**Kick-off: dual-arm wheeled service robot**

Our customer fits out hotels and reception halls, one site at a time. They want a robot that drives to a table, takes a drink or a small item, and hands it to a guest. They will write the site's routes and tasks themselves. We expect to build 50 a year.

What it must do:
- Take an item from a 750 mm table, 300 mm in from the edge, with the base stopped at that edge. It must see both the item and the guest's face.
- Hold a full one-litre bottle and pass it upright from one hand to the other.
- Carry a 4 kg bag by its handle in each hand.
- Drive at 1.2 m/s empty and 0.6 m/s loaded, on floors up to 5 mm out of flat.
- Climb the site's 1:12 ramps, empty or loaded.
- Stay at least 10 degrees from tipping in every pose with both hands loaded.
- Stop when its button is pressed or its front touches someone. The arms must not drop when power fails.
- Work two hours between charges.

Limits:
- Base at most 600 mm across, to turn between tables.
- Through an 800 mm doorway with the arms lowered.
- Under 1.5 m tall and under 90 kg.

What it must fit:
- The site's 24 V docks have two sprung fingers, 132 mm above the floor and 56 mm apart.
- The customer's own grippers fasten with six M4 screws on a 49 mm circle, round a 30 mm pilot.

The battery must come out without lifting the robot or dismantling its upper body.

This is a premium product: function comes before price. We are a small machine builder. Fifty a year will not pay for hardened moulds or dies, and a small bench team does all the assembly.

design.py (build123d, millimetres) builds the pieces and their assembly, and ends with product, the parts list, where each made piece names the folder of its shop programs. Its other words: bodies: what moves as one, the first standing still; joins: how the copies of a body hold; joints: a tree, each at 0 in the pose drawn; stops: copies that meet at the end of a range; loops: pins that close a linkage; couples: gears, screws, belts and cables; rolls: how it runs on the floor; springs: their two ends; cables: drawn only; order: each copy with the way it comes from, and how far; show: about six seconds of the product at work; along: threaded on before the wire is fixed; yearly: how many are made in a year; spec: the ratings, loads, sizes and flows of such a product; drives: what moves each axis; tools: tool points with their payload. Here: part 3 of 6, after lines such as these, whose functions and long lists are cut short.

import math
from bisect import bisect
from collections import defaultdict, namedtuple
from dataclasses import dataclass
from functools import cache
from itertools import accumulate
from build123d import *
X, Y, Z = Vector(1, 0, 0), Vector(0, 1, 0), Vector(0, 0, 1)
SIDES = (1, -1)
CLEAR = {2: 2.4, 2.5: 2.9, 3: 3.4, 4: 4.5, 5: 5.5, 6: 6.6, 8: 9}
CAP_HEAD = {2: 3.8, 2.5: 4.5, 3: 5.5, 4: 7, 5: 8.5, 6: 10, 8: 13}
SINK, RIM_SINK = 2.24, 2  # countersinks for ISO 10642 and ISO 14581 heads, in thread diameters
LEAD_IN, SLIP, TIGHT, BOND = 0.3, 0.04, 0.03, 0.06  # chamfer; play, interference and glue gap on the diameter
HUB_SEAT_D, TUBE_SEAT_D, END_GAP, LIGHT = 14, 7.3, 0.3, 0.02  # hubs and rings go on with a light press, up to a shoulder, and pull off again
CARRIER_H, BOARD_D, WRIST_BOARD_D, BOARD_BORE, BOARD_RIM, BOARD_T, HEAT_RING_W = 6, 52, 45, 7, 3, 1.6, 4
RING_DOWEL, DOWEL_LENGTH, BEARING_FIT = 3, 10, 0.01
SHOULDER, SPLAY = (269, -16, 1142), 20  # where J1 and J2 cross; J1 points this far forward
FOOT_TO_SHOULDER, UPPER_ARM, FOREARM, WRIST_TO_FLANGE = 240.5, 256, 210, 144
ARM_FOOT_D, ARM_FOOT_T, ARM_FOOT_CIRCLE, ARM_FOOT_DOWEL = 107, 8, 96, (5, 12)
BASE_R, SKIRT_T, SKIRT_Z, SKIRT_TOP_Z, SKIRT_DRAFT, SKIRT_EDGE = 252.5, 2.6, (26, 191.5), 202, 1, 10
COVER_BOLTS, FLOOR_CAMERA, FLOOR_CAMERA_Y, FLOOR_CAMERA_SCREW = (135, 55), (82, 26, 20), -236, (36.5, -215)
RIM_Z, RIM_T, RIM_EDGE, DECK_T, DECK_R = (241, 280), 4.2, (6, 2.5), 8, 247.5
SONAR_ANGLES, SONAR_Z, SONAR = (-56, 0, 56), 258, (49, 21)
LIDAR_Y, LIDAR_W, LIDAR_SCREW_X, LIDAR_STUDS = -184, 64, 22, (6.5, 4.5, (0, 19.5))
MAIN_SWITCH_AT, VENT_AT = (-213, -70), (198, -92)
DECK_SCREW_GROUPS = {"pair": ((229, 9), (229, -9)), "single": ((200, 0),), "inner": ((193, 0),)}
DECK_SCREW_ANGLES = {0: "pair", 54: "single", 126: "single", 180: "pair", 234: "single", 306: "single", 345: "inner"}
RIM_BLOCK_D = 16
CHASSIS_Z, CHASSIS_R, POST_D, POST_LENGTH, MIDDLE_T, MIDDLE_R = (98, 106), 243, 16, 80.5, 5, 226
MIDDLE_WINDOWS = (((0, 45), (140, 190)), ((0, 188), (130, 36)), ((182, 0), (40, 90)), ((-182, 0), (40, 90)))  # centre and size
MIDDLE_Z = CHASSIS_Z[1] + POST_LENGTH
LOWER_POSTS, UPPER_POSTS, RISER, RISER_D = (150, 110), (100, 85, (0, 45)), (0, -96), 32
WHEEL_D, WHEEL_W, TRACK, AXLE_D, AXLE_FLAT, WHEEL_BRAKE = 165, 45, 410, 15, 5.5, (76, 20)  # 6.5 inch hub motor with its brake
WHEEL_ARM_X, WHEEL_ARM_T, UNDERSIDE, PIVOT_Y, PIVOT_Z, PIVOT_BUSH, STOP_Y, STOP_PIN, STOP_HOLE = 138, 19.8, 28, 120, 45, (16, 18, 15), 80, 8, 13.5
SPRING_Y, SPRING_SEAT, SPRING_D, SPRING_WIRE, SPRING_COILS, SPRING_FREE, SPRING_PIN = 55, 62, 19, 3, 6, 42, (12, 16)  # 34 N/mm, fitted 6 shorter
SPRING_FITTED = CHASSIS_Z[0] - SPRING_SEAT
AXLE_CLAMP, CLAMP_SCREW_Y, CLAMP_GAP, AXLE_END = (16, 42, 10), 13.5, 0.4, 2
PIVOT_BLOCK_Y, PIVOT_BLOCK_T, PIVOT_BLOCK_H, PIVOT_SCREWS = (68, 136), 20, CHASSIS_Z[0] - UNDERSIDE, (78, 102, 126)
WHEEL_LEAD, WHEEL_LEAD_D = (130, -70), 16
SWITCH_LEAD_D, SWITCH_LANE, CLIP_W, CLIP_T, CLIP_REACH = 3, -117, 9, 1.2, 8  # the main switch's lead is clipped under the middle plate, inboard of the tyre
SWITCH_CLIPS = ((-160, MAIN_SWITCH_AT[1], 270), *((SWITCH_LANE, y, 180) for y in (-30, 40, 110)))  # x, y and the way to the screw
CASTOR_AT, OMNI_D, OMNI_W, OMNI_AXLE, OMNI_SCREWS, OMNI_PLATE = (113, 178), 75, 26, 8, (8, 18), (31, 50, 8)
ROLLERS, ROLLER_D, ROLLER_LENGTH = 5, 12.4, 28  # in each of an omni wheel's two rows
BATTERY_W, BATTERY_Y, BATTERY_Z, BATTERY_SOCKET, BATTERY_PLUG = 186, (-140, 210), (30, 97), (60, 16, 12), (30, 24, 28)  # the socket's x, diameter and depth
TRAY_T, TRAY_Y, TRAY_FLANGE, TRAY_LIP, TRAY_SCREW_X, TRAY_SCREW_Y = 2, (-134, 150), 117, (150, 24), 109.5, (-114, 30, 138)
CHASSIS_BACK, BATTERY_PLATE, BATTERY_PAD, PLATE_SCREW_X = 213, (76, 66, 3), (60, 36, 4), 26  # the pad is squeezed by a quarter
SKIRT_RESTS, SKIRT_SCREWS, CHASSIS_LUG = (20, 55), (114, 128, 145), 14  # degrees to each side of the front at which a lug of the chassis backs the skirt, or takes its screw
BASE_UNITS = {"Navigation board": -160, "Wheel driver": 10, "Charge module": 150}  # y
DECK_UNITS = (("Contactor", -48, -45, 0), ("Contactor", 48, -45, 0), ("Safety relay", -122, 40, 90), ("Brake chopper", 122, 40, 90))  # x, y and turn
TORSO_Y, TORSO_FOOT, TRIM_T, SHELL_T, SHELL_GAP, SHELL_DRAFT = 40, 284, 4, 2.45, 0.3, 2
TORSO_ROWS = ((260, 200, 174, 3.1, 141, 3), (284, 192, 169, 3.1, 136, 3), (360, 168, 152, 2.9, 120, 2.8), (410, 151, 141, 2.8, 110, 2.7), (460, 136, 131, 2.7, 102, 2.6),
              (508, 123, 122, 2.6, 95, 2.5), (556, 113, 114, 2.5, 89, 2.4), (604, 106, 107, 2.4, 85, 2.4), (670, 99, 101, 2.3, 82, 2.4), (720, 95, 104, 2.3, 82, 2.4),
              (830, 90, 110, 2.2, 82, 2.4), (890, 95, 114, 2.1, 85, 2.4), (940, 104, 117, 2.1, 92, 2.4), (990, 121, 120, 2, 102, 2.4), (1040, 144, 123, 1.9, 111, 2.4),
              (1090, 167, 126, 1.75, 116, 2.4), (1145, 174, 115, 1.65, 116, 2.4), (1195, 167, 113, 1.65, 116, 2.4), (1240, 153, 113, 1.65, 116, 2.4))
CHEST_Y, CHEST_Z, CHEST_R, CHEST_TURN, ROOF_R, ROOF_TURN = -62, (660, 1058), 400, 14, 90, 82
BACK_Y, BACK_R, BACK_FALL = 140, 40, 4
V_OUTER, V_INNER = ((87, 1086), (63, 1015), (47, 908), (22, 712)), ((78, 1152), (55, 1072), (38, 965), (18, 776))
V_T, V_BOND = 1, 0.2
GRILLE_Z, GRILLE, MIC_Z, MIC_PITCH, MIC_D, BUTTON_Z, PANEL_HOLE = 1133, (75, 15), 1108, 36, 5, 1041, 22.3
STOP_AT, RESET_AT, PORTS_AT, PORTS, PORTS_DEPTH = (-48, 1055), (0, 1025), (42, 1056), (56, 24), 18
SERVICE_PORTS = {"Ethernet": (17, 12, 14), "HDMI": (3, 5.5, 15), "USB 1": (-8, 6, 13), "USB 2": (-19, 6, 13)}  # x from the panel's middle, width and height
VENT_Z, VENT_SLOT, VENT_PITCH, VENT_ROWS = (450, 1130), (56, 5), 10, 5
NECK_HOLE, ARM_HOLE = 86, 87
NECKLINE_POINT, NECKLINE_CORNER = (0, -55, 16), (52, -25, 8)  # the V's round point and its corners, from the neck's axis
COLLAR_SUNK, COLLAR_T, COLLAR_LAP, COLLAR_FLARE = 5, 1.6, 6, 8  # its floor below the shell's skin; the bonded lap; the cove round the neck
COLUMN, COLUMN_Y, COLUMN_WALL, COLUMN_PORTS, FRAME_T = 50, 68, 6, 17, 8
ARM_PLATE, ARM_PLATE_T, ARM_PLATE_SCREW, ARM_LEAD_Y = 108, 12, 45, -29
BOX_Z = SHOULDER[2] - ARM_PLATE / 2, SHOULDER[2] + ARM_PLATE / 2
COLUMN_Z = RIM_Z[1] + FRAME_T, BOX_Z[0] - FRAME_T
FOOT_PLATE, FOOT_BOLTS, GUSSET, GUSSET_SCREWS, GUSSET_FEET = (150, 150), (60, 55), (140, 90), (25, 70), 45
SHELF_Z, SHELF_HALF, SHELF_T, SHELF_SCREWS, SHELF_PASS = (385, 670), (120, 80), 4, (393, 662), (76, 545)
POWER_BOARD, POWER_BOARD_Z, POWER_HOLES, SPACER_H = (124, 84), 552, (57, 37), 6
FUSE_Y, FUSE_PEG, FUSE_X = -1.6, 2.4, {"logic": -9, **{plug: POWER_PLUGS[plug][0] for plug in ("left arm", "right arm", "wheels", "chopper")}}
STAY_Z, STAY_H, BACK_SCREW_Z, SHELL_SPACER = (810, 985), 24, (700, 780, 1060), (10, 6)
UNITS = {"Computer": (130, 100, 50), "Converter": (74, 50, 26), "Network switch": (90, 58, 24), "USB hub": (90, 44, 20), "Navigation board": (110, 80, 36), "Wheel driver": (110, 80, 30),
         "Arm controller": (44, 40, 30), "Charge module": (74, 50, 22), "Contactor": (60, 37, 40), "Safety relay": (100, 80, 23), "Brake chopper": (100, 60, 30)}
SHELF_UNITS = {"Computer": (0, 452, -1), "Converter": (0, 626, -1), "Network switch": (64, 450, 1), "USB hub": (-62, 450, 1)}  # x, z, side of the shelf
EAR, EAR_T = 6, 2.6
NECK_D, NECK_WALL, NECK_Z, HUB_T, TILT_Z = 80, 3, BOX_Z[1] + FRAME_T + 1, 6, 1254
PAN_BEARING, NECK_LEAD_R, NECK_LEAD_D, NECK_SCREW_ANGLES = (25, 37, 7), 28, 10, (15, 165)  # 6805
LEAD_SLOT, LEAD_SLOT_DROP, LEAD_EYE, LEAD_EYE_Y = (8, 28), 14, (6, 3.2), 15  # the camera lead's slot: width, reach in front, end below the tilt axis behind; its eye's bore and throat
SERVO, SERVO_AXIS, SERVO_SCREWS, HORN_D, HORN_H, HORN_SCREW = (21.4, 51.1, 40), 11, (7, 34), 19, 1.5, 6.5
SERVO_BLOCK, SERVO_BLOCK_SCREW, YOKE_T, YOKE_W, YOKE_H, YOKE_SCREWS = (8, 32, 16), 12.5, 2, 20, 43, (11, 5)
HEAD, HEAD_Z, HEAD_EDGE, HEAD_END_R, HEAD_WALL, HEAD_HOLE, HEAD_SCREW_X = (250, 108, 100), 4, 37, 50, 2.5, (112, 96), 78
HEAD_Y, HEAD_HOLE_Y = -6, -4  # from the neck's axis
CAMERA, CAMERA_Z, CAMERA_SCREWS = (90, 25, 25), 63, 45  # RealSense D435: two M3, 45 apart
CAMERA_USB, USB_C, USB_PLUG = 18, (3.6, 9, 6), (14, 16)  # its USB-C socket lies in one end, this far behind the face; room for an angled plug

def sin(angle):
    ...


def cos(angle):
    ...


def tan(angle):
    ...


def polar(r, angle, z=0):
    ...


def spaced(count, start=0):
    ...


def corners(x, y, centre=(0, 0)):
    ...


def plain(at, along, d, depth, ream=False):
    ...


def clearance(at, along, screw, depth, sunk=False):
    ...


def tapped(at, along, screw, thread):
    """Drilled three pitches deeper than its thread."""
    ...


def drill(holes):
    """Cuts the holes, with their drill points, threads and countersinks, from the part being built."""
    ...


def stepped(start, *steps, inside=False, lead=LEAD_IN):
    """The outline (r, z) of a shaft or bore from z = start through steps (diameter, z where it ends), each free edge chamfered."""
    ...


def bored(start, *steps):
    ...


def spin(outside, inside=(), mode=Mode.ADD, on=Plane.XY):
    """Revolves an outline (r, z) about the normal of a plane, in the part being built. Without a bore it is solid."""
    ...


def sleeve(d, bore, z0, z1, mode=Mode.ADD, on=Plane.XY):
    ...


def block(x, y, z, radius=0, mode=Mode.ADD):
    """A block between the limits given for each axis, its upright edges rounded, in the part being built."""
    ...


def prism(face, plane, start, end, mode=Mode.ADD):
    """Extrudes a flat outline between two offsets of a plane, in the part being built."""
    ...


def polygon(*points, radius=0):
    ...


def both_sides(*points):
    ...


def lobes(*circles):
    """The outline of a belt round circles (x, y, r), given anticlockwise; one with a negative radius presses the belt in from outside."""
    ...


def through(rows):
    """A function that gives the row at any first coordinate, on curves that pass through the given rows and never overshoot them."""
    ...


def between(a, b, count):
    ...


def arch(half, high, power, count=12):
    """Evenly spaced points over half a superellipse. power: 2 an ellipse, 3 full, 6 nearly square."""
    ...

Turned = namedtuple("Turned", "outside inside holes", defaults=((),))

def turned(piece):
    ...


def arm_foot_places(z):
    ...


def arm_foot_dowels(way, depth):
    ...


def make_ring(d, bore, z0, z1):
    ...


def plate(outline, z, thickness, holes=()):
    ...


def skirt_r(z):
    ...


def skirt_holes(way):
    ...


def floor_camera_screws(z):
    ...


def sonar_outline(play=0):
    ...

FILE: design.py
def barbs(half, wall, width, plane):
    """The two spring catches of a part that snaps into a panel, in the part being built."""
    prism(polygon(*both_sides((half - 0.1, -wall - 6), (half + 0.9, -wall - 0.15))), plane, -width / 2, width / 2)


def make_sonar():
    (wide, high), upright = SONAR, Plane((0, 0, -BASE_R), X, Y)
    with BuildPart() as part:
        prism(sonar_outline(1.2), Plane.XY, -4, 1)
        sleeve(2 * BASE_R - 0.3, 0, -20, 20, Mode.SUBTRACT, upright)
        prism(sonar_outline(), Plane.XY, -18, 1)
        sleeve(2 * BASE_R + 1.2, 0, -20, 20, Mode.INTERSECT, upright)
        prism(sonar_outline(-1), Plane.XY, -1.5, 1, Mode.SUBTRACT)
        barbs(high / 2, RIM_T + 0.55, 8, Plane.YZ)
        for s in SIDES:
            spin([(high / 2 - 0.5, -2), (high / 2 - 0.5, 0.7), (9, 0.7), (8, -1), (4, -1), (3.5, 0)], on=Plane((s * (wide - high) / 2, 0, 0)))
    return part.part


def rim_openings():
    with BuildSketch() as openings:
        with Locations(corners(*UPPER_POSTS)):
            Circle(POST_D / 2 + 1)
        with Locations(RISER):
            Circle(RISER_D / 2 + 0.1)
    return openings.sketch


DECK_SCREWS = [Vector(*at, RIM_Z[1]).rotate(Axis.Z, a) for a, screws in DECK_SCREW_ANGLES.items() for at in DECK_SCREW_GROUPS[screws]]


def rim_block_holes():
    return [plain((0, 0, RIM_Z[1] - DECK_T), -Z, 3.2, 14)]


def make_rim_block():
    """A boss that is bonded to the pan's floor under each deck screw."""
    with BuildPart() as part:
        sleeve(RIM_BLOCK_D, 0, RIM_Z[0] + RIM_T, RIM_Z[1] - DECK_T)
        drill(rim_block_holes())
    return part.part


def ears(name):
    return [(s * (UNITS[name][0] / 2 + EAR), 0) for s in SIDES]


def ear_holes(name, frame, depth):
    return [tapped((frame * Pos(*at)).position, -Z, 3, depth) for at in ears(name)]


def on_deck(k):
    _, x, y, turn = DECK_UNITS[k]
    return Pos(x, y, RIM_Z[1]) * Rot(0, 0, turn)


WHEEL_ARM_MIDDLE = WHEEL_ARM_X + 0.1 + WHEEL_ARM_T / 2
OMNI_SCREW_PLACES = [at for centre in corners(*CASTOR_AT) for at in corners(*OMNI_SCREWS, centre)]
SPRING_PLACES = both_sides((WHEEL_ARM_MIDDLE, SPRING_Y))
PIVOT_SCREW_PLACES = [(s * (WHEEL_ARM_X - PIVOT_BLOCK_T / 2), y) for s in SIDES for y in PIVOT_SCREWS]
TRAY_SCREW_PLACES = [(s * TRAY_SCREW_X, y) for s in SIDES for y in TRAY_SCREW_Y]
BATTERY_PLATE_SCREWS = [(s * PLATE_SCREW_X, sum(CHASSIS_Z) / 2) for s in SIDES]


LUG_R = round(skirt_r(CHASSIS_Z[1]) - SKIRT_T - 0.15, 1)


def chassis_outline():
    inner, reach, brake = (TRACK - WHEEL_W) / 2 - 4, WHEEL_D / 2 + 5, WHEEL_BRAKE[0] / 2 + 4
    well = ((BASE_R, reach), (inner, reach), (inner, brake), (WHEEL_ARM_X - AXLE_END - 2, brake))
    with BuildSketch() as outline:
        Circle(CHASSIS_R)
        for a in (*SKIRT_RESTS, *SKIRT_SCREWS):
            for s in SIDES:
                add(polygon(*both_sides((CHASSIS_LUG / 2, 20 - LUG_R), (CHASSIS_LUG / 2, -LUG_R)), radius=2), rotation=s * a)
        add(polygon(*both_sides((CHASSIS_R, CHASSIS_BACK), (CHASSIS_R, BASE_R))), mode=Mode.SUBTRACT)
        for s in SIDES:
            add(polygon(*((s * x, y) for x, y in well), *((s * x, -y) for x, y in well[::-1]), radius=4), mode=Mode.SUBTRACT)
        with Locations(corners(*LOWER_POSTS)):
            Circle(CLEAR[6] / 2, mode=Mode.SUBTRACT)
        with Locations(*both_sides(WHEEL_LEAD)):
            Circle(WHEEL_LEAD_D / 2, mode=Mode.SUBTRACT)
    return outline.sketch


def chassis_holes():
    (low, top), deep = CHASSIS_Z, CHASSIS_Z[1] - CHASSIS_Z[0] + 2
    return [*(tapped((*at, low), Z, 5, deep) for at in TRAY_SCREW_PLACES), *(clearance((*at, top), -Z, 6, deep, sunk=True) for at in PIVOT_SCREW_PLACES),
            *(clearance((*at, top), -Z, 5, deep) for at in OMNI_SCREW_PLACES), *(plain((*at, top), -Z, SPRING_PIN[0] - LIGHT, deep, ream=True) for at in SPRING_PLACES),
            *(hole for name, y in BASE_UNITS.items() for hole in ear_holes(name, Pos(0, y, top), deep)),
            *(tapped((x, CHASSIS_BACK, z), -Y, 4, 9) for x, z in BATTERY_PLATE_SCREWS), *(tapped(Z * h.at.Z - h.along * LUG_R, h.along, 3, 9) for way in SIDES for h in skirt_holes(way))]


def make_chassis():
    return plate(chassis_outline(), CHASSIS_Z[0], CHASSIS_Z[1] - CHASSIS_Z[0], chassis_holes())


def middle_plate_outline():
    with BuildSketch() as outline:
        Circle(MIDDLE_R)
        for d, places in ((CLEAR[6], corners(*LOWER_POSTS) + corners(*UPPER_POSTS)), (RISER_D, [RISER]), (26, [MAIN_SWITCH_AT])):
            with Locations(places):
                Circle(d / 2, mode=Mode.SUBTRACT)
        for centre, size in MIDDLE_WINDOWS:
            with Locations(centre):
                RectangleRounded(*size, 15, mode=Mode.SUBTRACT)
    return outline.sketch


def clip_frames():
    return [Pos(x, y, MIDDLE_Z) * Rot(0, 0, turn) * Rot(180, 0, 0) for x, y, turn in SWITCH_CLIPS]


def middle_plate_holes():
    return [*(clearance((s * LIDAR_SCREW_X, LIDAR_Y, MIDDLE_Z), Z, 3, MIDDLE_T + 1) for s in SIDES), *(tapped((*at, MIDDLE_Z), Z, 5, MIDDLE_T + 2) for at in corners(*COVER_BOLTS)),
            *(tapped((clip * Pos(CLIP_REACH, 0)).position, Z, 3, MIDDLE_T + 1) for clip in clip_frames()), *(clearance(at, Z, 3, MIDDLE_T + 1) for at in floor_camera_screws(MIDDLE_Z))]


def make_middle_plate():
    return plate(middle_plate_outline(), MIDDLE_Z, MIDDLE_T, middle_plate_holes())


def deck_outline():
    with BuildSketch() as outline:
        Circle(DECK_R)
        with Locations(RISER):
            Circle(RISER_D / 2, mode=Mode.SUBTRACT)
    return outline.sketch


def deck_holes():
    return [*(clearance((*at, RIM_Z[1]), -Z, 6, DECK_T + 1) for at in corners(*UPPER_POSTS)), *(clearance(at, -Z, 4, DECK_T + 1, sunk=True) for at in DECK_SCREWS),
            *(tapped((*at, RIM_Z[1]), -Z, 8, DECK_T + 3) for at in corners(*FOOT_BOLTS, (0, COLUMN_Y))),
            *(hole for k, (name, *_) in enumerate(DECK_UNITS) for hole in ear_holes(name, on_deck(k), DECK_T + 1))]


def make_deck():
    return plate(deck_outline(), RIM_Z[1] - DECK_T, DECK_T, deck_holes())


def post_holes():
    return [tapped((0, 0, 0), Z, 6, 15), tapped((0, 0, POST_LENGTH), -Z, 6, 15)]


def make_post():
    return turned(Turned([(POST_D / 2, 0), (POST_D / 2, POST_LENGTH)], (), post_holes()))


def folded(points, thickness, radius):
    """The section of a bent sheet along this middle line."""
    with BuildSketch() as section:
        with BuildLine():
            FilletPolyline(*points, radius=radius + thickness / 2)
        trace(line_width=thickness)
    return section.sketch


TRAY_HALF, TRAY_FLOOR = BATTERY_W / 2 + 1 + TRAY_T / 2, BATTERY_Z[0] - TRAY_T / 2
TRAY_LINE = [(-TRAY_FLANGE, CHASSIS_Z[0] - TRAY_T / 2), (-TRAY_HALF, CHASSIS_Z[0] - TRAY_T / 2), (-TRAY_HALF, TRAY_FLOOR)]
LIP_LINE = [(TRAY_Y[0], TRAY_FLOOR), (BATTERY_Y[0] - TRAY_T / 2, TRAY_FLOOR), (BATTERY_Y[0] - TRAY_T / 2, BATTERY_Z[0] + TRAY_LIP[1])]
BATTERY_PORT = Plane((BATTERY_SOCKET[0], BATTERY_Y[1], sum(BATTERY_Z) / 2), -X, Y)
CHASSIS_EDGE = Plane((0, CHASSIS_BACK, 0), -X, Y)


def make_battery_tray():
    """A tunnel under the chassis, open to the rear; the battery slides in up to the lip."""
    with BuildPart() as part:
        prism(folded(both_sides(*TRAY_LINE), TRAY_T, TRAY_T), Plane.XZ, -TRAY_Y[1], -TRAY_Y[0])
        prism(folded(LIP_LINE, TRAY_T, TRAY_T), Plane.YZ, -TRAY_LIP[0] / 2, TRAY_LIP[0] / 2)
        drill([clearance((*at, CHASSIS_Z[0]), -Z, 6, TRAY_T + 1) for at in TRAY_SCREW_PLACES])
    return part.part


def make_battery():
    _, d, deep = BATTERY_SOCKET
    with BuildPart() as part:
        block((-BATTERY_W / 2, BATTERY_W / 2), BATTERY_Y, BATTERY_Z)
        fillet(part.edges(), 3)
        sleeve(d, 0, -deep, 0, Mode.SUBTRACT, BATTERY_PORT)
    return part.part


def make_battery_plug():
    (_, d, deep), (wide, long, high) = BATTERY_SOCKET, BATTERY_PLUG
    with BuildPart() as part:
        block((-wide / 2, wide / 2), (-high / 2, high / 2), (0, long), 3)
        spin(stepped(1 - deep, (d, 1)))
    return part.part


def battery_plate_outline():
    wide, high, _ = BATTERY_PLATE
    with BuildSketch() as outline:
        with Locations((0, CHASSIS_Z[1] + 4 - high / 2)):
            RectangleRounded(wide, high, 5)
        with Locations(BATTERY_PLATE_SCREWS):
            Circle(CLEAR[4] / 2, mode=Mode.SUBTRACT)
    return outline.sketch


def make_battery_plate():
    return plate(battery_plate_outline(), 0, BATTERY_PLATE[2])


def make_slab(length, width, height, radius=2):
    with BuildPart() as part:
        block((-length / 2, length / 2), (-width / 2, width / 2), (0, height), radius)
    return part.part


def make_battery_pad():
    return make_slab(*BATTERY_PAD, 5)


def make_cable_bush(d):
    return turned(Turned(stepped(-DECK_T, (1.025 * d, 0), (d + 4, 1.5)), bored(-DECK_T, (d - 3, 1.5))))


def make_cable_clip():
    """A P clip, drawn shut round its lead."""
    r = SWITCH_LEAD_D / 2 + CLIP_T
    with BuildPart() as part:
        block((0, CLIP_REACH + CLIP_W / 2), (-CLIP_W / 2, CLIP_W / 2), (0, 2 * CLIP_T))
        for d, mode in ((2 * r, Mode.ADD), (SWITCH_LEAD_D, Mode.SUBTRACT)):
            sleeve(d, 0, -CLIP_W / 2, CLIP_W / 2, mode, Plane((0, 0, r), X, Y))
        drill([clearance((CLIP_REACH, 0, 0), Z, 3, 2 * CLIP_T)])
    return part.part


def make_main_switch():
    return turned(Turned([(9.5, -22), (9.5, -8), (10.4, -SKIRT_T - 0.1), (9.9, -SKIRT_T - 0.1), (9.9, 0), (11.5, 0), (11, 1.5), (8, 2)], ()))


def lidar_holes():
    return [tapped((s * LIDAR_SCREW_X, 0, 0), Z, 3, 5) for s in SIDES]


def make_lidar():
    with BuildPart() as part:
        add(make_slab(LIDAR_W, LIDAR_W, 27, 3))
        spin([(28, 27), (25, 45), (22, 47)])
        for x, z in corners(*LIDAR_STUDS):
            sleeve(4, 2.8, -0.8, 0, Mode.SUBTRACT, Plane((x, -LIDAR_W / 2, z), X, -Y))
        drill(lidar_holes())
    return part.part


def make_unit(name):
    """A boxed electronic unit with two mounting ears and a ribbed lid."""
    length, width, height = UNITS[name]
    with BuildPart() as part:
        block((-length / 2, length / 2), (-width / 2, width / 2), (0, height), 3)
        block((-length / 2 - 2 * EAR, length / 2 + 2 * EAR), (-10, 10), (0, EAR_T), 2)
        with Locations((0, 0, height)), GridLocations(0, 8, 1, int(width / 8) - 1):
            Box(length - 12, 4, 4, mode=Mode.SUBTRACT)
        drill([clearance((*at, 0), Z, 3, EAR_T + 1) for at in ears(name)])
    return part.part


WHEEL_ARM_TOP = WHEEL_D / 2 + AXLE_FLAT - CLAMP_GAP


def wheel_arm_outline():
    """The swing arm, from the side: the motor's axle lies in the slot in its nose, the spring stands on its back, and its tail turns on the pivot."""
    nose, tail, top, knee = AXLE_CLAMP[1] / 2 + 3, PIVOT_BLOCK_Y[1], WHEEL_ARM_TOP, SPRING_Y - SPRING_D / 2 - 4
    with BuildSketch() as outline:
        add(polygon((-nose, top), (-nose, top - 22), (knee, UNDERSIDE), (tail, UNDERSIDE), (tail, SPRING_SEAT), (knee, SPRING_SEAT), (nose, top), radius=5))
        with Locations((0, WHEEL_D / 2 + AXLE_D / 2)):
            SlotCenterToCenter(AXLE_D, AXLE_D, rotation=90, mode=Mode.SUBTRACT)
        fillet(outline.vertices().group_by(Axis.Y)[-1].sort_by_distance((0, top))[:2], 1)
    return outline.sketch


def clamp_screws(z):
    return [Vector(0, s * CLAMP_SCREW_Y, z) for s in SIDES]


def axle_clamp_holes():
    return [clearance(at, Z, 6, AXLE_CLAMP[2] + 1) for at in clamp_screws(0)]


def make_axle_clamp():
    """It lies in the notch of the motor's axle, clear of the arm: the flat takes the torque, and the notch's ends hold the axle lengthwise."""
    with BuildPart() as part:
        add(make_slab(*AXLE_CLAMP, 0))
        drill(axle_clamp_holes())
    return part.part


def wheel_arm_holes():
    x, deep = -WHEEL_ARM_T / 2, WHEEL_ARM_T + 1
    return [plain((x, PIVOT_Y, PIVOT_Z), X, PIVOT_BUSH[1], deep, ream=True), plain((x, STOP_Y, PIVOT_Z), X, STOP_HOLE, deep),
            plain((0, SPRING_Y, SPRING_SEAT), -Z, SPRING_PIN[0] - LIGHT, SPRING_PIN[1] / 2, ream=True), *(tapped(at, -Z, 6, 12) for at in clamp_screws(WHEEL_ARM_TOP))]


def make_wheel_arm():
    with BuildPart() as part:
        prism(wheel_arm_outline(), Plane.YZ, -WHEEL_ARM_T / 2, WHEEL_ARM_T / 2)
        drill(wheel_arm_holes())
    return part.part


def make_wheel_spring():
    return make_ring(SPRING_D, SPRING_D - 2 * SPRING_WIRE, 0, SPRING_FITTED)


def pivot_block_holes():
    x = -PIVOT_BLOCK_T / 2
    return [tapped((x, PIVOT_Y, PIVOT_Z), X, 12, PIVOT_BLOCK_T + 4), plain((x, STOP_Y, PIVOT_Z), X, STOP_PIN, PIVOT_BLOCK_T + 1, ream=True), *(tapped((0, y, CHASSIS_Z[0]), -Z, 6, 15) for y in PIVOT_SCREWS)]


def make_pivot_block():
    with BuildPart() as part:
        block((-PIVOT_BLOCK_T / 2, PIVOT_BLOCK_T / 2), PIVOT_BLOCK_Y, (CHASSIS_Z[0] - PIVOT_BLOCK_H, CHASSIS_Z[0]))
        drill(pivot_block_holes())
    return part.part


def make_hub_stator():
    """The axle with its notch, the brake and the wound stator; x points outboard."""
    arm, brake = WHEEL_ARM_MIDDLE - TRACK / 2, -WHEEL_W / 2 - 0.5
    with BuildPart() as part:
        spin(stepped(WHEEL_ARM_X - AXLE_END - TRACK / 2, (AXLE_D - SLIP, arm + WHEEL_ARM_T / 2), (20, brake - WHEEL_BRAKE[1]), (WHEEL_BRAKE[0], brake), (20, -14), (112, 14), (20, 18)), on=Plane.YZ)
        block((arm - AXLE_CLAMP[0] / 2 - 0.1, arm + AXLE_CLAMP[0] / 2 + 0.1), (-10, 10), (AXLE_FLAT, 10), mode=Mode.SUBTRACT)
    return part.part


def make_hub_wheel():
    with BuildPart() as part:
        sleeve(WHEEL_D, 0, -WHEEL_W / 2, WHEEL_W / 2, on=Plane.YZ)
        fillet(part.edges().filter_by(GeomType.CIRCLE), 12)
        spin([(10.04, -WHEEL_W / 2), (10.04, -14.1), (57, -14.1), (57, 14.1), (10.04, 14.1), (10.04, 18.1)], mode=Mode.SUBTRACT, on=Plane.YZ)
    return part.part


def omni_holes():
    return [tapped((*at, CHASSIS_Z[0]), -Z, 5, OMNI_PLATE[2]) for at in corners(*OMNI_SCREWS)]


def make_omni_bracket():
    (wide, long, thick), top = OMNI_PLATE, CHASSIS_Z[0]
    with BuildPart() as part:
        block((-wide / 2, wide / 2), (-long / 2, long / 2), (top - thick, top), 6)
        for s in SIDES:
            prism(lobes((-11, top - 4, 3), (0, OMNI_D / 2, 9), (11, top - 4, 3)), Plane.YZ, *sorted((s * OMNI_W / 2, s * wide / 2)))
        sleeve(OMNI_AXLE, 0, -wide / 2, wide / 2, on=Plane((0, 0, OMNI_D / 2), Y, X))
        drill(omni_holes())
    return part.part


def make_omni_wheel():  # its rollers turn on their own pins, and let it slide sideways; they are drawn fast to the hub
    axis, half = (OMNI_D - ROLLER_D) / 2, ROLLER_LENGTH / 2
    end = math.sqrt(OMNI_D**2 / 4 - half**2) - axis
    with BuildPart() as roller:
        with BuildSketch(Plane.XZ):
            with BuildLine():
                Polyline((end, half), (0, half), (0, -half), (end, -half))
                ThreePointArc((end, -half), (ROLLER_D / 2, 0), (end, half))
            make_face()
        revolve(axis=Axis.Z)
    with BuildPart() as part:
        sleeve(2 * axis - 2, OMNI_AXLE + 2 * SLIP, 0.1 - OMNI_W / 2, OMNI_W / 2 - 0.1, on=Plane.YZ)
        add([Rot(a, 0, 0) * Pos(s * OMNI_W / 4, axis, 0) * roller.part for s in SIDES for a in spaced(ROLLERS, 90 * s)])
    return part.part


# ---------------------------------------------------------------- torso shells; way is -1 for the front and 1 for the back
def torso_curve(z, way, inset=0):
    """Points across the front or the back at height z, moved inward square to the skin."""
    row = through(TORSO_ROWS)
    sizes = lambda at: (lambda r: (r[1], *(r[2:4] if way < 0 else r[4:6])))(row(at))

    def level(p):
        half, deep, power = sizes(p.Z)
        return (abs(p.X / half) ** power + abs(p.Y / deep) ** power) ** (1 / power)

    points = [Vector(x, y, z) for x, y in arch(*sizes(z), 20)]
    inward = [Vector(*(level(p - d * step) - level(p + d * step) for d, step in ((X, 1), (Y, 1), (Z, 1)))).normalized() for p in points]
    flat = [p + Vector(n.X, n.Y, 0) * (inset / (1 - n.Z**2)) for p, n in zip(points, inward)]
    return [Vector(p.X - p.Y * tan(SHELL_DRAFT) * (p.X / flat[0].X) ** 5, TORSO_Y + way * p.Y, z) for p in flat]


def chest_plane(z, inset=0):
    """Touches the chest at height z and looks forward."""
    lean = math.degrees(math.asin(max(z - CHEST_Z[1], 0) / CHEST_R))
    return Plane((0, CHEST_Y + CHEST_R * (1 - cos(lean)), z), X, (0, -cos(lean), sin(lean))).offset(-inset)


def side_outline(inset=0, past=0):
    """The torso from the side: the flat chest, its roll over the shoulders to the ridge, and the flat between the shoulder blades. past moves the ridge along y."""
    rise = CHEST_R * sin(CHEST_TURN) + ROOF_R * (sin(ROOF_TURN) - sin(CHEST_TURN))
    reach = CHEST_R * (1 - cos(CHEST_TURN)) + ROOF_R * (cos(CHEST_TURN) - cos(ROOF_TURN))
    ridge = CHEST_Z[1] + rise + (TORSO_Y - CHEST_Y - reach) / tan(ROOF_TURN)
    nape = ridge - (BACK_Y - BACK_R - TORSO_Y) * tan(BACK_FALL) - BACK_R / cos(BACK_FALL)
    with BuildSketch() as outline:
        with BuildLine():
            below = Polyline((BACK_Y - inset, nape), (BACK_Y - inset, CHEST_Z[0]), (300, 500), (300, 250), (-300, 250), (-300, 500), (CHEST_Y + inset, CHEST_Z[0] + 10), (CHEST_Y + inset, CHEST_Z[1]))
            chest = JernArc(below @ 1, (0, 1), CHEST_R - inset, -CHEST_TURN)
            roof = JernArc(chest @ 1, chest % 1, ROOF_R - inset, CHEST_TURN - ROOF_TURN)
            back = JernArc(below @ 0, (0, 1), BACK_R - inset, 90 - BACK_FALL)
            Polyline(roof @ 1, (TORSO_Y + past, ridge - inset + max(past / tan(ROOF_TURN), -past * tan(BACK_FALL))), back @ 1)
        make_face()
    return outline.sketch


@cache
def torso_body(way, inset=0, past=1):
    """Half of the torso as a solid, carried on past the parting."""
    sections = []
    for z in between(TORSO_ROWS[0][0], TORSO_ROWS[-1][0], 44):
        points = torso_curve(z, way, inset)
        ends = [Vector(-sin(SHELL_DRAFT), s * way * cos(SHELL_DRAFT), 0) * (points[1] - points[0]).length for s in SIDES]
        skirt = [p + Vector(math.copysign(past * tan(5), p.X), -way * past, 0) for p in (points[-1], points[0])]
        sections.append(Wire([Edge.make_spline(points, ends, parameters=list(range(len(points))), scale=False), *Wire.make_polygon([points[-1], *skirt, points[0]], close=False).edges()]))
    with BuildPart() as body:
        add(Solid.make_loft(sections))
        prism(side_outline(inset, -way * (past + 1)), Plane.YZ, -250, 250, Mode.INTERSECT)
    return body.part


def arm_mount(side):
    """The face that an arm's foot stands on: x along J1, y toward the joint caps."""
    turn = Rot(0, 0, -SPLAY) * Rot(180, 0, 0) if side > 0 else Rot(0, 0, 180 + SPLAY)
    return Pos(side * SHOULDER[0], *SHOULDER[1:]) * turn * Pos(-FOOT_TO_SHOULDER, 0, 0)


def arm_hole_plane(side):
    return Plane(arm_mount(side).position, Z, polar(1, 90 - side * (90 + SPLAY)))

def arm_hole_outline(side, way):
    """Round behind; in the front shell it runs out to the parting, so that the shell slides on."""
    with BuildSketch() as outline:
        with Locations((0, -side * 20 * (way < 0))):
            SlotCenterToCenter(40, ARM_HOLE, rotation=90) if way < 0 else Circle(ARM_HOLE / 2)
    return outline.sketch


def shell_openings(way):
    """Seen from the front, in x and z."""
    with BuildSketch() as openings:
        with Locations([(0, BUTTON_Z)] if way < 0 else [STOP_AT, RESET_AT]):
            Circle(PANEL_HOLE / 2)
        with Locations((0, GRILLE_Z) if way < 0 else PORTS_AT):
            RectangleRounded(*((GRILLE[0] - 6, GRILLE[1] - 5) if way < 0 else (PORTS[0] + 0.6, PORTS[1] + 0.6)), 2.5)
        if way < 0:
            with Locations((0, MIC_Z)), GridLocations(MIC_PITCH, 0, 4, 1):
                Circle(MIC_D / 2)
        else:
            with Locations([(0, z) for z in BACK_SCREW_Z]):
                Circle(CLEAR[5] / 2)
            with Locations([(0, z) for z in VENT_Z]), GridLocations(0, VENT_PITCH, 1, VENT_ROWS):
                SlotOverall(*VENT_SLOT)
    return openings.sketch


def neckline(grow=0):
    """From above, about the neck's axis: a V in front, round behind."""
    (x, y, r), (_, tip, tip_r), throat = NECKLINE_CORNER, NECKLINE_POINT, 8
    waist = polar(NECK_HOLE / 2 + throat + 0.2, -7)
    return lobes((0, tip, tip_r + grow), (x, y, r + grow), (waist.X, waist.Y, grow - throat), (0, 0, NECK_HOLE / 2 + grow), (-waist.X, waist.Y, grow - throat), (-x, y, r + grow))


def torso_shell(way):
    with BuildPart() as part:
        add(torso_body(way))
        block((-250, 250), (TORSO_Y + way * SHELL_GAP, way * 300), (TORSO_FOOT + SHELL_GAP / 2, 1300), mode=Mode.INTERSECT)
        add(torso_body(way, SHELL_T), mode=Mode.SUBTRACT)
        prism(neckline(), Plane((0, TORSO_Y, 0)), BOX_Z[1] - 20, 1300, Mode.SUBTRACT)
        for s in SIDES:
            prism(arm_hole_outline(s, way), arm_hole_plane(s), 60, 200, Mode.SUBTRACT)
        prism(shell_openings(way), Plane.XZ, *sorted((-TORSO_Y - way * 60, -way * 200)), Mode.SUBTRACT)
    return part.part


def make_front_shell():
    return torso_shell(-1)


def make_rear_shell():
    return torso_shell(1)


def chest_trim_outline():
    with BuildSketch() as outline:
        with BuildLine():
            for s in SIDES:
                outer, inner = ([(s * x, z) for x, z in edge] for edge in (V_OUTER, V_INNER))
                Line(inner[0], outer[0])
                for edge in (outer, inner):
                    straight = Line(edge[3], edge[2])
                    TangentArc(edge[1], edge[0], tangent=TangentArc(edge[2], edge[1], tangent=straight % 1) % 1)
            for (x0, z0), (x, z) in (V_OUTER[2:], V_INNER[2:]):
                TangentArc((x, z), (-x, z), tangent=(x - x0, z - z0))
        make_face()
    return outline.sketch


def overlay(thickness):
    """A layer that lies on the chest and the shoulders, in the part being built."""
    prism(side_outline(-V_BOND - thickness), Plane.YZ, -100, 100)
    prism(side_outline(-V_BOND), Plane.YZ, -100, 100, Mode.SUBTRACT)


def make_chest_trim():
    with BuildPart() as part:
        overlay(V_T)
        prism(chest_trim_outline(), Plane.XZ, 0, 100, Mode.INTERSECT)
    return part.part


def collar_bed(sunk, top):
    """What lies this far under the shell's skin, and below this height."""
    with BuildPart(mode=Mode.PRIVATE) as bed:
        prism(side_outline(sunk), Plane.YZ, -100, 100)
        block((-100, 100), (-100, 200), (1150, top), mode=Mode.INTERSECT)
    return bed.part


def collar(way):
    """A black dish under the neckline, whose floor rises to the neck in a cove. Each shell carries its half."""
    neck, floor, bore = Plane((0, TORSO_Y, 0)), NECK_Z + COLLAR_T, NECK_D / 2 + 1
    with BuildPart() as dish:
        prism(neckline(0.3), neck, 1170, 1240)
        add(collar_bed(COLLAR_SUNK, floor), mode=Mode.SUBTRACT)
    with BuildPart() as part:
        prism(neckline(COLLAR_LAP), neck, 1170, 1240)
        add(collar_bed(SHELL_T + V_BOND / 2, 1240), mode=Mode.INTERSECT)
        add([dish.part, collar_bed(COLLAR_SUNK + COLLAR_T, NECK_Z)], mode=Mode.SUBTRACT)
        with BuildSketch(Plane(neck.origin, X, -Y)):
            add(polygon((bore, NECK_Z), (bore + 1 + COLLAR_FLARE * 0.8, NECK_Z), (bore + 1 + COLLAR_FLARE * 0.8, floor + COLLAR_FLARE * 0.8), (bore, floor + COLLAR_FLARE * 0.8)))
            with Locations((bore + 1 + COLLAR_FLARE, floor + COLLAR_FLARE - 0.3)):
                Circle(COLLAR_FLARE, mode=Mode.SUBTRACT)
        revolve(axis=Axis(neck.origin, Z))
        sleeve(2 * bore, 0, 1170, 1240, Mode.SUBTRACT, neck)
        block((-100, 100), (TORSO_Y + way * SHELL_GAP, way * 200), (1170, 1240), mode=Mode.INTERSECT)
    return part.part


def make_front_collar():
    return collar(-1)


def make_rear_collar():
    return collar(1)


def foot_ring_outline(z, outer, inner):
    with BuildSketch() as outline:
        for inset, mode in ((outer, Mode.ADD), (inner, Mode.SUBTRACT)):
            points = torso_curve(z, 1, inset)[:-1] + torso_curve(z, -1, inset)[:0:-1]
            add(Face(Wire([Edge.make_spline([(p.X, p.Y) for p in points], periodic=True)])), mode=mode)
    return outline.sketch


def foot_trim_outline():
    return foot_ring_outline(TORSO_FOOT, -1.5, 14)


def make_foot_trim():
    return plate(foot_trim_outline(), RIM_Z[1], TRIM_T)


def foot_lip_outline():
    return foot_ring_outline(TORSO_FOOT + TRIM_T, SHELL_T + 0.8, 13)


def make_foot_lip():
    return plate(foot_lip_outline(), TORSO_FOOT, TRIM_T)


def grille_outline():
    with BuildSketch() as outline:
        RectangleRounded(*GRILLE, 1.5)
        with GridLocations(7.6, 3.4, 9, 3):
            SlotOverall(6, 1.2, mode=Mode.SUBTRACT)
    return outline.sketch


def make_grille():
    return plate(grille_outline(), 0, 0.5)


def make_shell_stay():
    half, front = COLUMN / 2 + 0.1, CHEST_Y + SHELL_T + 0.1
    with BuildPart() as part:
        block((-half - 4, half + 4), (front, COLUMN_Y + 10), (-STAY_H / 2, STAY_H / 2), 1.5)
        block((-half, half), (COLUMN_Y - half, 200), (-STAY_H, STAY_H), mode=Mode.SUBTRACT)
        block((-half, half), (front + 4, COLUMN_Y - half - 4), (-STAY_H, STAY_H), 6, Mode.SUBTRACT)
        drill([clearance((-half - 4, COLUMN_Y, 0), X, 4, COLUMN + 10)])
    return part.part


def back_y(z):
    return min(TORSO_Y + through(TORSO_ROWS)(z)[4], BACK_Y)


def spacer_length(z):
    return back_y(z) - SHELL_T - COLUMN_Y - COLUMN / 2


def make_waist_spacer():
    return make_ring(*SHELL_SPACER, 0, spacer_length(BACK_SCREW_Z[0]))


def make_back_spacer():
    return make_ring(*SHELL_SPACER, 0, spacer_length(BACK_SCREW_Z[-1]))


def make_push_button():
    return turned(Turned([(11, -30), (11, 0), (13.5, 0), (13.5, 1), (12.5, 2), (9, 2), (9, 1), (8.4, 1), (8.4, 2.4)], ()))


def make_stop_button():
    return turned(Turned([(11, -32), (11, 0), (15, 0), (15, 8), (9, 8), (9, 14), (20, 14), (20, 21), (14, 26)], ()))


def make_port_panel():
    wide, high = PORTS
    with BuildPart() as part:
        block((-wide / 2, wide / 2), (-high / 2, high / 2), (-PORTS_DEPTH, 0), 2.5)
        block((-wide / 2 - 3, wide / 2 + 3), (-high / 2 - 3, high / 2 + 3), (0, 2), 4)
        barbs(high / 2, SHELL_T, 10, Plane.YZ)
        for x, w, h in SERVICE_PORTS.values():
            block((-x - w / 2, -x + w / 2), (-h / 2, h / 2), (-10, 2), mode=Mode.SUBTRACT)
    return part.part


# ---------------------------------------------------------------- torso frame
COLUMN_SCREWS = corners(COLUMN_PORTS, COLUMN_PORTS, (0, COLUMN_Y))
GUSSET_FOOT_SCREWS = corners((COLUMN + FRAME_T) / 2, GUSSET_FEET, (0, COLUMN_Y))
BOX_SCREWS = [tuple((arm_mount(s) * Pos(-ARM_PLATE_T / 2, y * ARM_PLATE_SCREW, 0)).position)[:2] for s in SIDES for y in SIDES]


def column_section():
    """A square extrusion with a screw port in each corner."""
    with BuildSketch() as void:
        Rectangle(COLUMN - 2 * COLUMN_WALL, COLUMN - 2 * COLUMN_WALL)
        with Locations(corners(COLUMN_PORTS + 3, COLUMN_PORTS + 3)):
            RectangleRounded(17, 17, 5, mode=Mode.SUBTRACT)
    with BuildSketch() as section:
        RectangleRounded(COLUMN, COLUMN, 4)
        add(void.sketch, mode=Mode.SUBTRACT)
        with Locations(corners(COLUMN_PORTS, COLUMN_PORTS)):
            Circle(2.5, mode=Mode.SUBTRACT)
    return section.sketch


def column_holes():
    half, deep = COLUMN / 2, COLUMN_WALL + 2
    return [*(tapped((*at, z), way, 6, 15) for at in COLUMN_SCREWS for z, way in zip(COLUMN_Z, (Z, -Z))),
            *(tapped((s * half, COLUMN_Y, z), X * -s, d, deep) for s in SIDES for d, heights in ((6, [COLUMN_Z[0] + z for z in GUSSET_SCREWS]), (4, STAY_Z)) for z in heights),
            *(tapped((0, COLUMN_Y + s * half, z), Y * -s, 5, deep) for s, heights in ((-1, SHELF_SCREWS), (1, BACK_SCREW_Z)) for z in heights)]


def make_column():
    return plate(Pos(0, COLUMN_Y) * column_section(), COLUMN_Z[0], COLUMN_Z[1] - COLUMN_Z[0], column_holes())


def foot_plate_outline():
    with BuildSketch() as outline:
        with Locations((0, COLUMN_Y)):
            RectangleRounded(*FOOT_PLATE, 12)
        with Locations(corners(*FOOT_BOLTS, (0, COLUMN_Y))):
            Circle(CLEAR[8] / 2, mode=Mode.SUBTRACT)
    return outline.sketch


def foot_plate_holes():
    return [clearance((*at, RIM_Z[1]), Z, d, FRAME_T + 1, sunk=True) for d, places in ((6, COLUMN_SCREWS), (4, GUSSET_FOOT_SCREWS)) for at in places]


def make_foot_plate():
    return plate(foot_plate_outline(), RIM_Z[1], FRAME_T, foot_plate_holes())


def gusset_outline():
    wide, high = GUSSET
    with BuildSketch() as outline:
        add(polygon(*both_sides((wide / 2, 0), (wide / 2, 14), (COLUMN / 2 - 5, high)), radius=3))
        with Locations([(0, z) for z in GUSSET_SCREWS]):
            Circle(CLEAR[6] / 2, mode=Mode.SUBTRACT)
    return outline.sketch


def gusset_holes():
    return [tapped((s * GUSSET_FEET, 0, 0), Y, 4, 10) for s in SIDES]


def make_gusset():
    return plate(gusset_outline(), -FRAME_T / 2, FRAME_T, gusset_holes())


def box_outline():
    return polygon(*both_sides((30, -2), (40, 40), (66, 110), (58, 122)), radius=5)


def box_floor_holes():
    return [*(clearance((*at, COLUMN_Z[1]), Z, 6, FRAME_T + 1) for at in COLUMN_SCREWS), *(clearance((*at, COLUMN_Z[1]), Z, 6, FRAME_T + 1, sunk=True) for at in BOX_SCREWS)]


def make_box_floor():
    return plate(box_outline(), COLUMN_Z[1], FRAME_T, box_floor_holes())


def box_top_outline(bore=PAN_BEARING[1] - 4):
    with BuildSketch() as outline:
        add(box_outline())
        with Locations((0, TORSO_Y)):
            Circle(bore / 2, mode=Mode.SUBTRACT)
            SlotArc(Edge.make_circle(NECK_LEAD_R, start_angle=38, end_angle=142), NECK_LEAD_D, mode=Mode.SUBTRACT)
    return outline.sketch


def pan_servo_screws():
    return [(s * SERVO_SCREWS[0], TORSO_Y - SERVO_SCREWS[1], BOX_Z[1] + FRAME_T) for s in SIDES]


def box_top_holes():
    return [*(clearance((*at, BOX_Z[1] + FRAME_T), -Z, 6, FRAME_T + 1, sunk=True) for at in BOX_SCREWS), *(clearance(at, -Z, 2.5, FRAME_T + 1, sunk=True) for at in pan_servo_screws())]


def make_box_top():
    top = BOX_Z[1] + FRAME_T
    with BuildPart() as part:
        add(plate(box_top_outline(), BOX_Z[1], FRAME_T, box_top_holes()))
        sleeve(PAN_BEARING[1] + BEARING_FIT, 0, top - PAN_BEARING[2], top, Mode.SUBTRACT, Plane((0, TORSO_Y, 0)))
    return part.part


def arm_plate_outline():
    with BuildSketch() as outline:
        RectangleRounded(ARM_PLATE, ARM_PLATE, 1)
        with Locations((0, ARM_LEAD_Y)):
            SlotOverall(24, 14, mode=Mode.SUBTRACT)
    return outline.sketch


def arm_plate_holes():
    return [*(tapped(at, -Z, 5, ARM_PLATE_T + 2) for at in arm_foot_places(0)), *(tapped((*at, 0), -Z, 3, 7) for at in ears("Arm controller")), *arm_foot_dowels(-Z, ARM_FOOT_DOWEL[1] / 2),
            *(tapped((x, y, -ARM_PLATE_T / 2), Y * -math.copysign(1, y), 6, 14) for x, y in corners(ARM_PLATE_SCREW, ARM_PLATE / 2))]


def make_arm_plate():
    return plate(arm_plate_outline(), -ARM_PLATE_T, ARM_PLATE_T, arm_plate_holes())


SHELF = Plane((0, COLUMN_Y - COLUMN / 2, 0), X, -Y)


def on_shelf(name):
    """Where a unit sits, in the shelf's own coordinates; those behind it stand on end."""
    x, z, side = SHELF_UNITS[name]
    return Pos(x, z, SHELF_T) if side < 0 else Pos(x, z, 0) * Rot(180, 0, 90)


def shelf_outline():
    with BuildSketch() as outline:
        add(polygon(*both_sides(*zip(SHELF_HALF, SHELF_Z)), radius=8))
        with Locations([(0, z) for z in SHELF_SCREWS]):
            Circle(CLEAR[5] / 2, mode=Mode.SUBTRACT)
        with Locations([(s * SHELF_PASS[0], SHELF_PASS[1]) for s in SIDES]):
            SlotOverall(44, 20, rotation=90, mode=Mode.SUBTRACT)
    return outline.sketch


def shelf_holes():
    places = [tuple((on_shelf(name) * Pos(*at)).position)[:2] for name in SHELF_UNITS for at in ears(name)] + corners(*POWER_HOLES, (0, POWER_BOARD_Z))
    return [tapped((*at, 0), Z, 3, SHELF_T + 1) for at in places]


def make_shelf():
    return plate(shelf_outline(), 0, SHELF_T, shelf_holes())


def make_power_board():
    with BuildPart() as part:
        add(make_slab(*POWER_BOARD, BOARD_T, 0))
        drill([*(plain((*at, 0), Z, 3.2, BOARD_T + 1) for at in corners(*POWER_HOLES)), *(plain((x, FUSE_Y, 0), Z, FUSE_PEG, BOARD_T + 1) for x in FUSE_X.values())])
    return part.part


# ---------------------------------------------------------------- neck and head
def servo_holes():
    return [tapped((s * SERVO_SCREWS[0], -SERVO_SCREWS[1], 0), -Z, 2.5, 6) for s in SIDES]


def make_servo():
    """Its horn side lies on z = 0."""
    wide, long, high = SERVO
    with BuildPart() as part:
        block((-wide / 2, wide / 2), (SERVO_AXIS - long, SERVO_AXIS), (-high, 0), 2)
        add(servo_output(0.05), mode=Mode.SUBTRACT)
        drill(servo_holes())
    return part.part


def servo_output(play=0):
    r, far = HORN_D / 2 + play, -SERVO[2]
    return turned(Turned([(r, far - HORN_H), (r, far + 7 + play), (3 + play, far + 7 + play), (3 + play, -7 - play), (r, -7 - play), (r, HORN_H)], ()))


def horn_holes():
    return [tapped((s * HORN_SCREW, 0, z), way, 2.5, 5.5) for s in SIDES for z, way in ((HORN_H, -Z), (-SERVO[2] - HORN_H, Z))]


def make_servo_horn():
    with BuildPart() as part:
        add(servo_output())
        drill(horn_holes())
    return part.part


def servo_block_screws(z):
    return [((SERVO[2] + SERVO_BLOCK[0]) / 2, s * SERVO_BLOCK_SCREW, z) for s in SIDES]


def neck_hub():
    start, top, r = BOX_Z[1] + HORN_H, NECK_Z + HUB_T, NECK_D / 2 - NECK_WALL
    return Turned(stepped(start, (PAN_BEARING[0] + BEARING_FIT, NECK_Z - 1), (PAN_BEARING[0] + 3, NECK_Z), (2 * r, top)), bored(start, (6, top)),
                  [*(clearance((s * HORN_SCREW, 0, top), -Z, 2.5, top - start + 0.5, sunk=True) for s in SIDES), *(tapped(at, -Z, 3, HUB_T + 1) for at in servo_block_screws(top)),
                   *(tapped(polar(r, s * a, NECK_Z + HUB_T / 2), polar(-1, s * a), 2.5, 6) for a in NECK_SCREW_ANGLES for s in SIDES)])


def make_neck_hub():
    """Its flat lets the head's leads pass."""
    with BuildPart() as part:
        add(turned(neck_hub()))
        block((-NECK_D, NECK_D), (NECK_LEAD_R - NECK_LEAD_D / 2, NECK_D), (NECK_Z - 1, NECK_Z + HUB_T + 1), mode=Mode.SUBTRACT)
    return part.part


def servo_block_holes():
    (thick, _, high), foot = SERVO_BLOCK, NECK_Z + HUB_T
    return [*(clearance(at, -Z, 3, high + 1) for at in servo_block_screws(foot + high)), *(clearance((SERVO[2] / 2, s * SERVO_SCREWS[0], TILT_Z - SERVO_SCREWS[1]), X, 2.5, thick + 1) for s in SIDES)]


def make_servo_block():
    (thick, long, high), foot = SERVO_BLOCK, NECK_Z + HUB_T
    with BuildPart() as part:
        block((SERVO[2] / 2, SERVO[2] / 2 + thick), (-long / 2, long / 2), (foot, foot + high))
        drill(servo_block_holes())
    return part.part


YOKE_HALF = SERVO[2] / 2 + HORN_H


def make_neck_half():
    """The front of the sleeve; its dome is slotted for the yoke and the camera's lead."""
    wide, reach = LEAD_SLOT
    with BuildPart() as part:
        for r, mode in ((NECK_D / 2, Mode.ADD), (NECK_D / 2 - NECK_WALL, Mode.SUBTRACT)):
            with BuildSketch(Plane.XZ):
                with BuildLine():
                    Polyline((r, TILT_Z), (r, NECK_Z), (0, NECK_Z), (0, TILT_Z + r))
                    RadiusArc((0, TILT_Z + r), (r, TILT_Z), r)
                make_face()
            revolve(axis=Axis.Z, revolution_arc=180, mode=mode)
        for s in SIDES:
            block((s * (YOKE_HALF - 0.7), s * (YOKE_HALF + YOKE_T + 0.7)), (-1, NECK_D), (TILT_Z + 2, TILT_Z + NECK_D), mode=Mode.SUBTRACT)
        block((-wide / 2, wide / 2), (-1, reach), (TILT_Z + 20, TILT_Z + NECK_D), mode=Mode.SUBTRACT)
        block((-NECK_D, NECK_D), (-1, 0.05), (NECK_Z, TILT_Z + NECK_D), mode=Mode.SUBTRACT)
        drill([clearance(polar(NECK_D / 2, a, NECK_Z + HUB_T / 2), polar(-1, a), 2.5, NECK_WALL + 1, sunk=True) for a in NECK_SCREW_ANGLES])
    return part.part


def make_rear_neck_half():
    """Its slot goes on far below the lowest place of the yoke's bridge."""
    with BuildPart() as part:
        add(make_neck_half())
        with BuildSketch(Plane.XZ):
            with Locations((0, TILT_Z - LEAD_SLOT_DROP + NECK_D / 2)):
                SlotOverall(NECK_D, LEAD_SLOT[0], rotation=90)
        extrude(amount=-NECK_D, mode=Mode.SUBTRACT)
    return part.part


YOKE_LINE = [(-YOKE_HALF - YOKE_T / 2, -YOKE_W / 2), (-YOKE_HALF - YOKE_T / 2, YOKE_H + YOKE_T / 2)]


def yoke_holes():
    """For two M3 self-clinching nuts."""
    return [plain((s * YOKE_SCREWS[0], YOKE_SCREWS[1], YOKE_H + YOKE_T), -Z, 4.2, YOKE_T + 1) for s in SIDES]


def make_yoke():
    with BuildPart() as part:
        prism(folded(both_sides(*YOKE_LINE), YOKE_T, YOKE_T), Plane.XZ, -YOKE_W / 2, YOKE_W / 2)
        drill(yoke_holes() + [clearance((-30, s * HORN_SCREW, 0), X, 2.5, 60) for s in SIDES])
    return part.part


def head_body(inset=0):
    """Drawn about the tilt axis: bowed in front and behind, round at its ends."""
    wide, deep, high = HEAD
    centre, sag = wide / 2 - HEAD_END_R, deep / 2 - HEAD_END_R
    turn = 2 * math.degrees(math.atan(sag / centre))
    x, y = centre + (HEAD_END_R - inset) * sin(turn), (HEAD_END_R - inset) * cos(turn)
    with BuildPart() as body:
        with BuildSketch(Plane((0, HEAD_Y, HEAD_Z + inset))):
            with BuildLine():
                for s in SIDES:
                    ThreePointArc((-x, s * y), (0, s * (deep / 2 - inset)), (x, s * y))
                    ThreePointArc((s * x, y), (s * (wide / 2 - inset), 0), (s * x, -y))
            make_face()
        extrude(amount=high - 2 * inset, dir=Z)
        fillet(body.edges().filter_by(GeomType.CIRCLE), HEAD_EDGE - inset)
    return body.part


def head_half(way):
    """Starts the part being built as the front or the back of the hollow head."""
    add(head_body())
    add(head_body(HEAD_WALL), mode=Mode.SUBTRACT)
    block((-200, 200), (way * 0.05, way * 100), (-10, 200), mode=Mode.INTERSECT)
    with BuildSketch() as opening:
        Ellipse(HEAD_HOLE[0] / 2, HEAD_HOLE[1] / 2)
    prism(opening.sketch, Plane((0, HEAD_HOLE_Y, 0)), -10, HEAD_Z + HEAD_EDGE, Mode.SUBTRACT)
    with BuildPart(mode=Mode.PRIVATE) as bosses:
        for s in SIDES:
            sleeve(11, 0, 0, 80, on=Plane((s * HEAD_SCREW_X, 0, HEAD_Z + HEAD[2] / 2), X, Y * way))
        add(head_body(1), mode=Mode.INTERSECT)
    add(bosses.part)


CAMERA_FACE = Plane((0, HEAD_Y - HEAD[1] / 2 + 1, CAMERA_Z), X, -Y)
CAMERA_END = Plane((-CAMERA[0] / 2, 0, -CAMERA_USB), Z, -X)


def camera_outline(grow=0):
    with BuildSketch() as outline:
        SlotOverall(CAMERA[0] + 2 * grow, CAMERA[1] + 2 * grow)
    return outline.sketch


def make_head_front():
    """The camera's lead slides through an open eye behind the shelf, which keeps it off the yoke's edge."""
    deep, shelf, (bore, throat), eye = CAMERA[2], YOKE_H + YOKE_T, LEAD_EYE, Plane((0, LEAD_EYE_Y, 0))
    back = CAMERA_FACE.origin.Y + deep + 3
    with BuildPart() as part:
        head_half(-1)
        with BuildPart():
            prism(camera_outline(3.5), CAMERA_FACE, -deep - 3, 2)
            add(head_body(1), mode=Mode.INTERSECT)
        block((-17, 17), (back - 1, YOKE_W / 2), (shelf, shelf + 5))
        block((-bore, bore), (0, LEAD_EYE_Y + bore - 1), (shelf, shelf + 5), 4)
        spin(stepped(shelf, (bore, shelf + 5), inside=True, lead=1), mode=Mode.SUBTRACT, on=eye)
        block((-throat / 2, throat / 2), (LEAD_EYE_Y, LEAD_EYE_Y + bore), (shelf, shelf + 5), mode=Mode.SUBTRACT)
        prism(camera_outline(0.8), CAMERA_FACE, -deep, 5, Mode.SUBTRACT)
        prism(Face.make_rect(*USB_PLUG), Plane(CAMERA_FACE.location * CAMERA_END.location), -6, 6, Mode.SUBTRACT)
        drill([*(clearance((s * CAMERA_SCREWS / 2, back, CAMERA_Z), -Y, 3, 4) for s in SIDES),
               *(clearance((s * YOKE_SCREWS[0], YOKE_SCREWS[1], shelf), Z, 3, 6) for s in SIDES), *(plain((s * HEAD_SCREW_X, 0, HEAD_Z + HEAD[2] / 2), -Y, 2.3, 12) for s in SIDES)])
    return part.part


def make_head_back():
    with BuildPart() as part:
        head_half(1)
        for s in SIDES:
            spin([(1.6, -1), (1.6, 3), (3.7, 3), (3.7, 80)], mode=Mode.SUBTRACT, on=Plane((s * HEAD_SCREW_X, 0, HEAD_Z + HEAD[2] / 2), X, Y))
    return part.part


def camera_holes():
    return [tapped((s * CAMERA_SCREWS / 2, 0, -CAMERA[2]), Z, 3, 4) for s in SIDES]


def make_head_camera():
    with BuildPart() as part:
        prism(camera_outline(), Plane.XY, -CAMERA[2], 0)
        fillet(part.edges().group_by(Axis.Z)[-1], 1.5)
        prism(camera_outline(-3.5), Plane.XY, -1.5, 0, Mode.SUBTRACT)
        prism(Face.make_rect(*USB_C[:2]), CAMERA_END, -USB_C[2], 1, Mode.SUBTRACT)
        drill(camera_holes())
    return part.part


def make_camera_glass():
    with BuildPart() as part:
        prism(camera_outline(-3.5), Plane.XY, -1.5, 0)
        for x, d in ((-32, 8), (-12, 14), (17, 9), (32, 7)):
            sleeve(d, d / 2, -0.8, 0, Mode.SUBTRACT, Plane((x, 0, 0)))
    return part.part


# ---------------------------------------------------------------- fasteners
def headed(d, length, head, socket):
    """A shank under the head's outline (r, z), with a hexagon socket of this depth."""
    top = head[-1][1]
    with BuildPart() as part:
        spin([(0.38 * d, -length), (d / 2, 0.12 * d - length), *head])
        with BuildSketch(Plane.XY.offset(top)):
            RegularPolygon(0.32 * d, 6, major_radius=False)
        extrude(amount=-socket, mode=Mode.SUBTRACT)
    return part.part


def make_cap_screw(d, length):
    return headed(d, length, [(d / 2, 0), (CAP_HEAD[d] / 2, 0), (CAP_HEAD[d] / 2, d)], 0.55 * d)


def make_countersunk_screw(d, length, sink=SINK):
    return headed(d, length, [(d / 2, (1 - sink) * d / 2), (sink * d / 2, 0)], 0.44 * d)


def make_button_screw(d, length):
    return headed(d, length, [(d / 2, 0), (0.95 * d, 0), (0.86 * d, 0.22 * d), (0.42 * d, 0.55 * d)], 0.33 * d)


def make_tapping_screw(d, length):
    return headed(d, length, [(d / 2, 0), (0.95 * d, 0), (0.95 * d, 0.48 * d), (0.62 * d, 0.83 * d)], 0.4 * d)


def make_shoulder_screw(d, shoulder, thread, length):
    r = d / 2 - 0.02
    return headed(thread, shoulder + length, [(thread / 2, -shoulder), (r, -shoulder), (r, 0), (0.8 * d, 0), (0.8 * d, 0.6 * d)], 0.4 * d)


def make_clinch_nut():
    return turned(Turned([(2.1, -0.9), (2.1, 0), (3.15, 0), (3.15, 1.5)], [(1.5, -0.9), (1.5, 1.5)]))


def make_pin(d, length):
    return turned(Turned(stepped(0, (d, length), lead=d / 10), ()))


# ---------------------------------------------------------------- assembly: each copy's place, body and step
PLACES, BODIES, SCREWS = defaultdict(list), defaultdict(list, frame=[]), {}
JOINS, JOINTS, LOOPS, COUPLES, DRIVES, STOPS, SPRINGS, CABLES, WHEELS, TOOLS = ([] for _ in range(10))
HOME, FLIP, ALONG_X = Pos(), Rot(180, 0, 0), Plane.YZ.location
STANDARD = {"Cap screw": "ISO4762 M", "Countersunk screw": "ISO10642 M", "Button screw": "ISO7380 M", "Tapping screw": "TAPPING "}
# Machine screws are set with medium thread locker


def point(frame, at=(0, 0, 0)):
    return list((frame * Pos(Vector(at))).position)


def heading(frame, way):
    return list((frame * Pos(Vector(way).normalized())).position - frame.position)


def place(piece, at, body):
    PLACES[piece].append(at)
    BODIES[body].append(f"{piece}-{len(PLACES[piece])}")
    return BODIES[body][-1]


def hard_pin(d, length):
    SCREWS[name := f"Pin {d}x{length}"] = {"bought": f"ISO2338 {d}x{length}", "material": "bearing steel 100Cr6"}
    return name
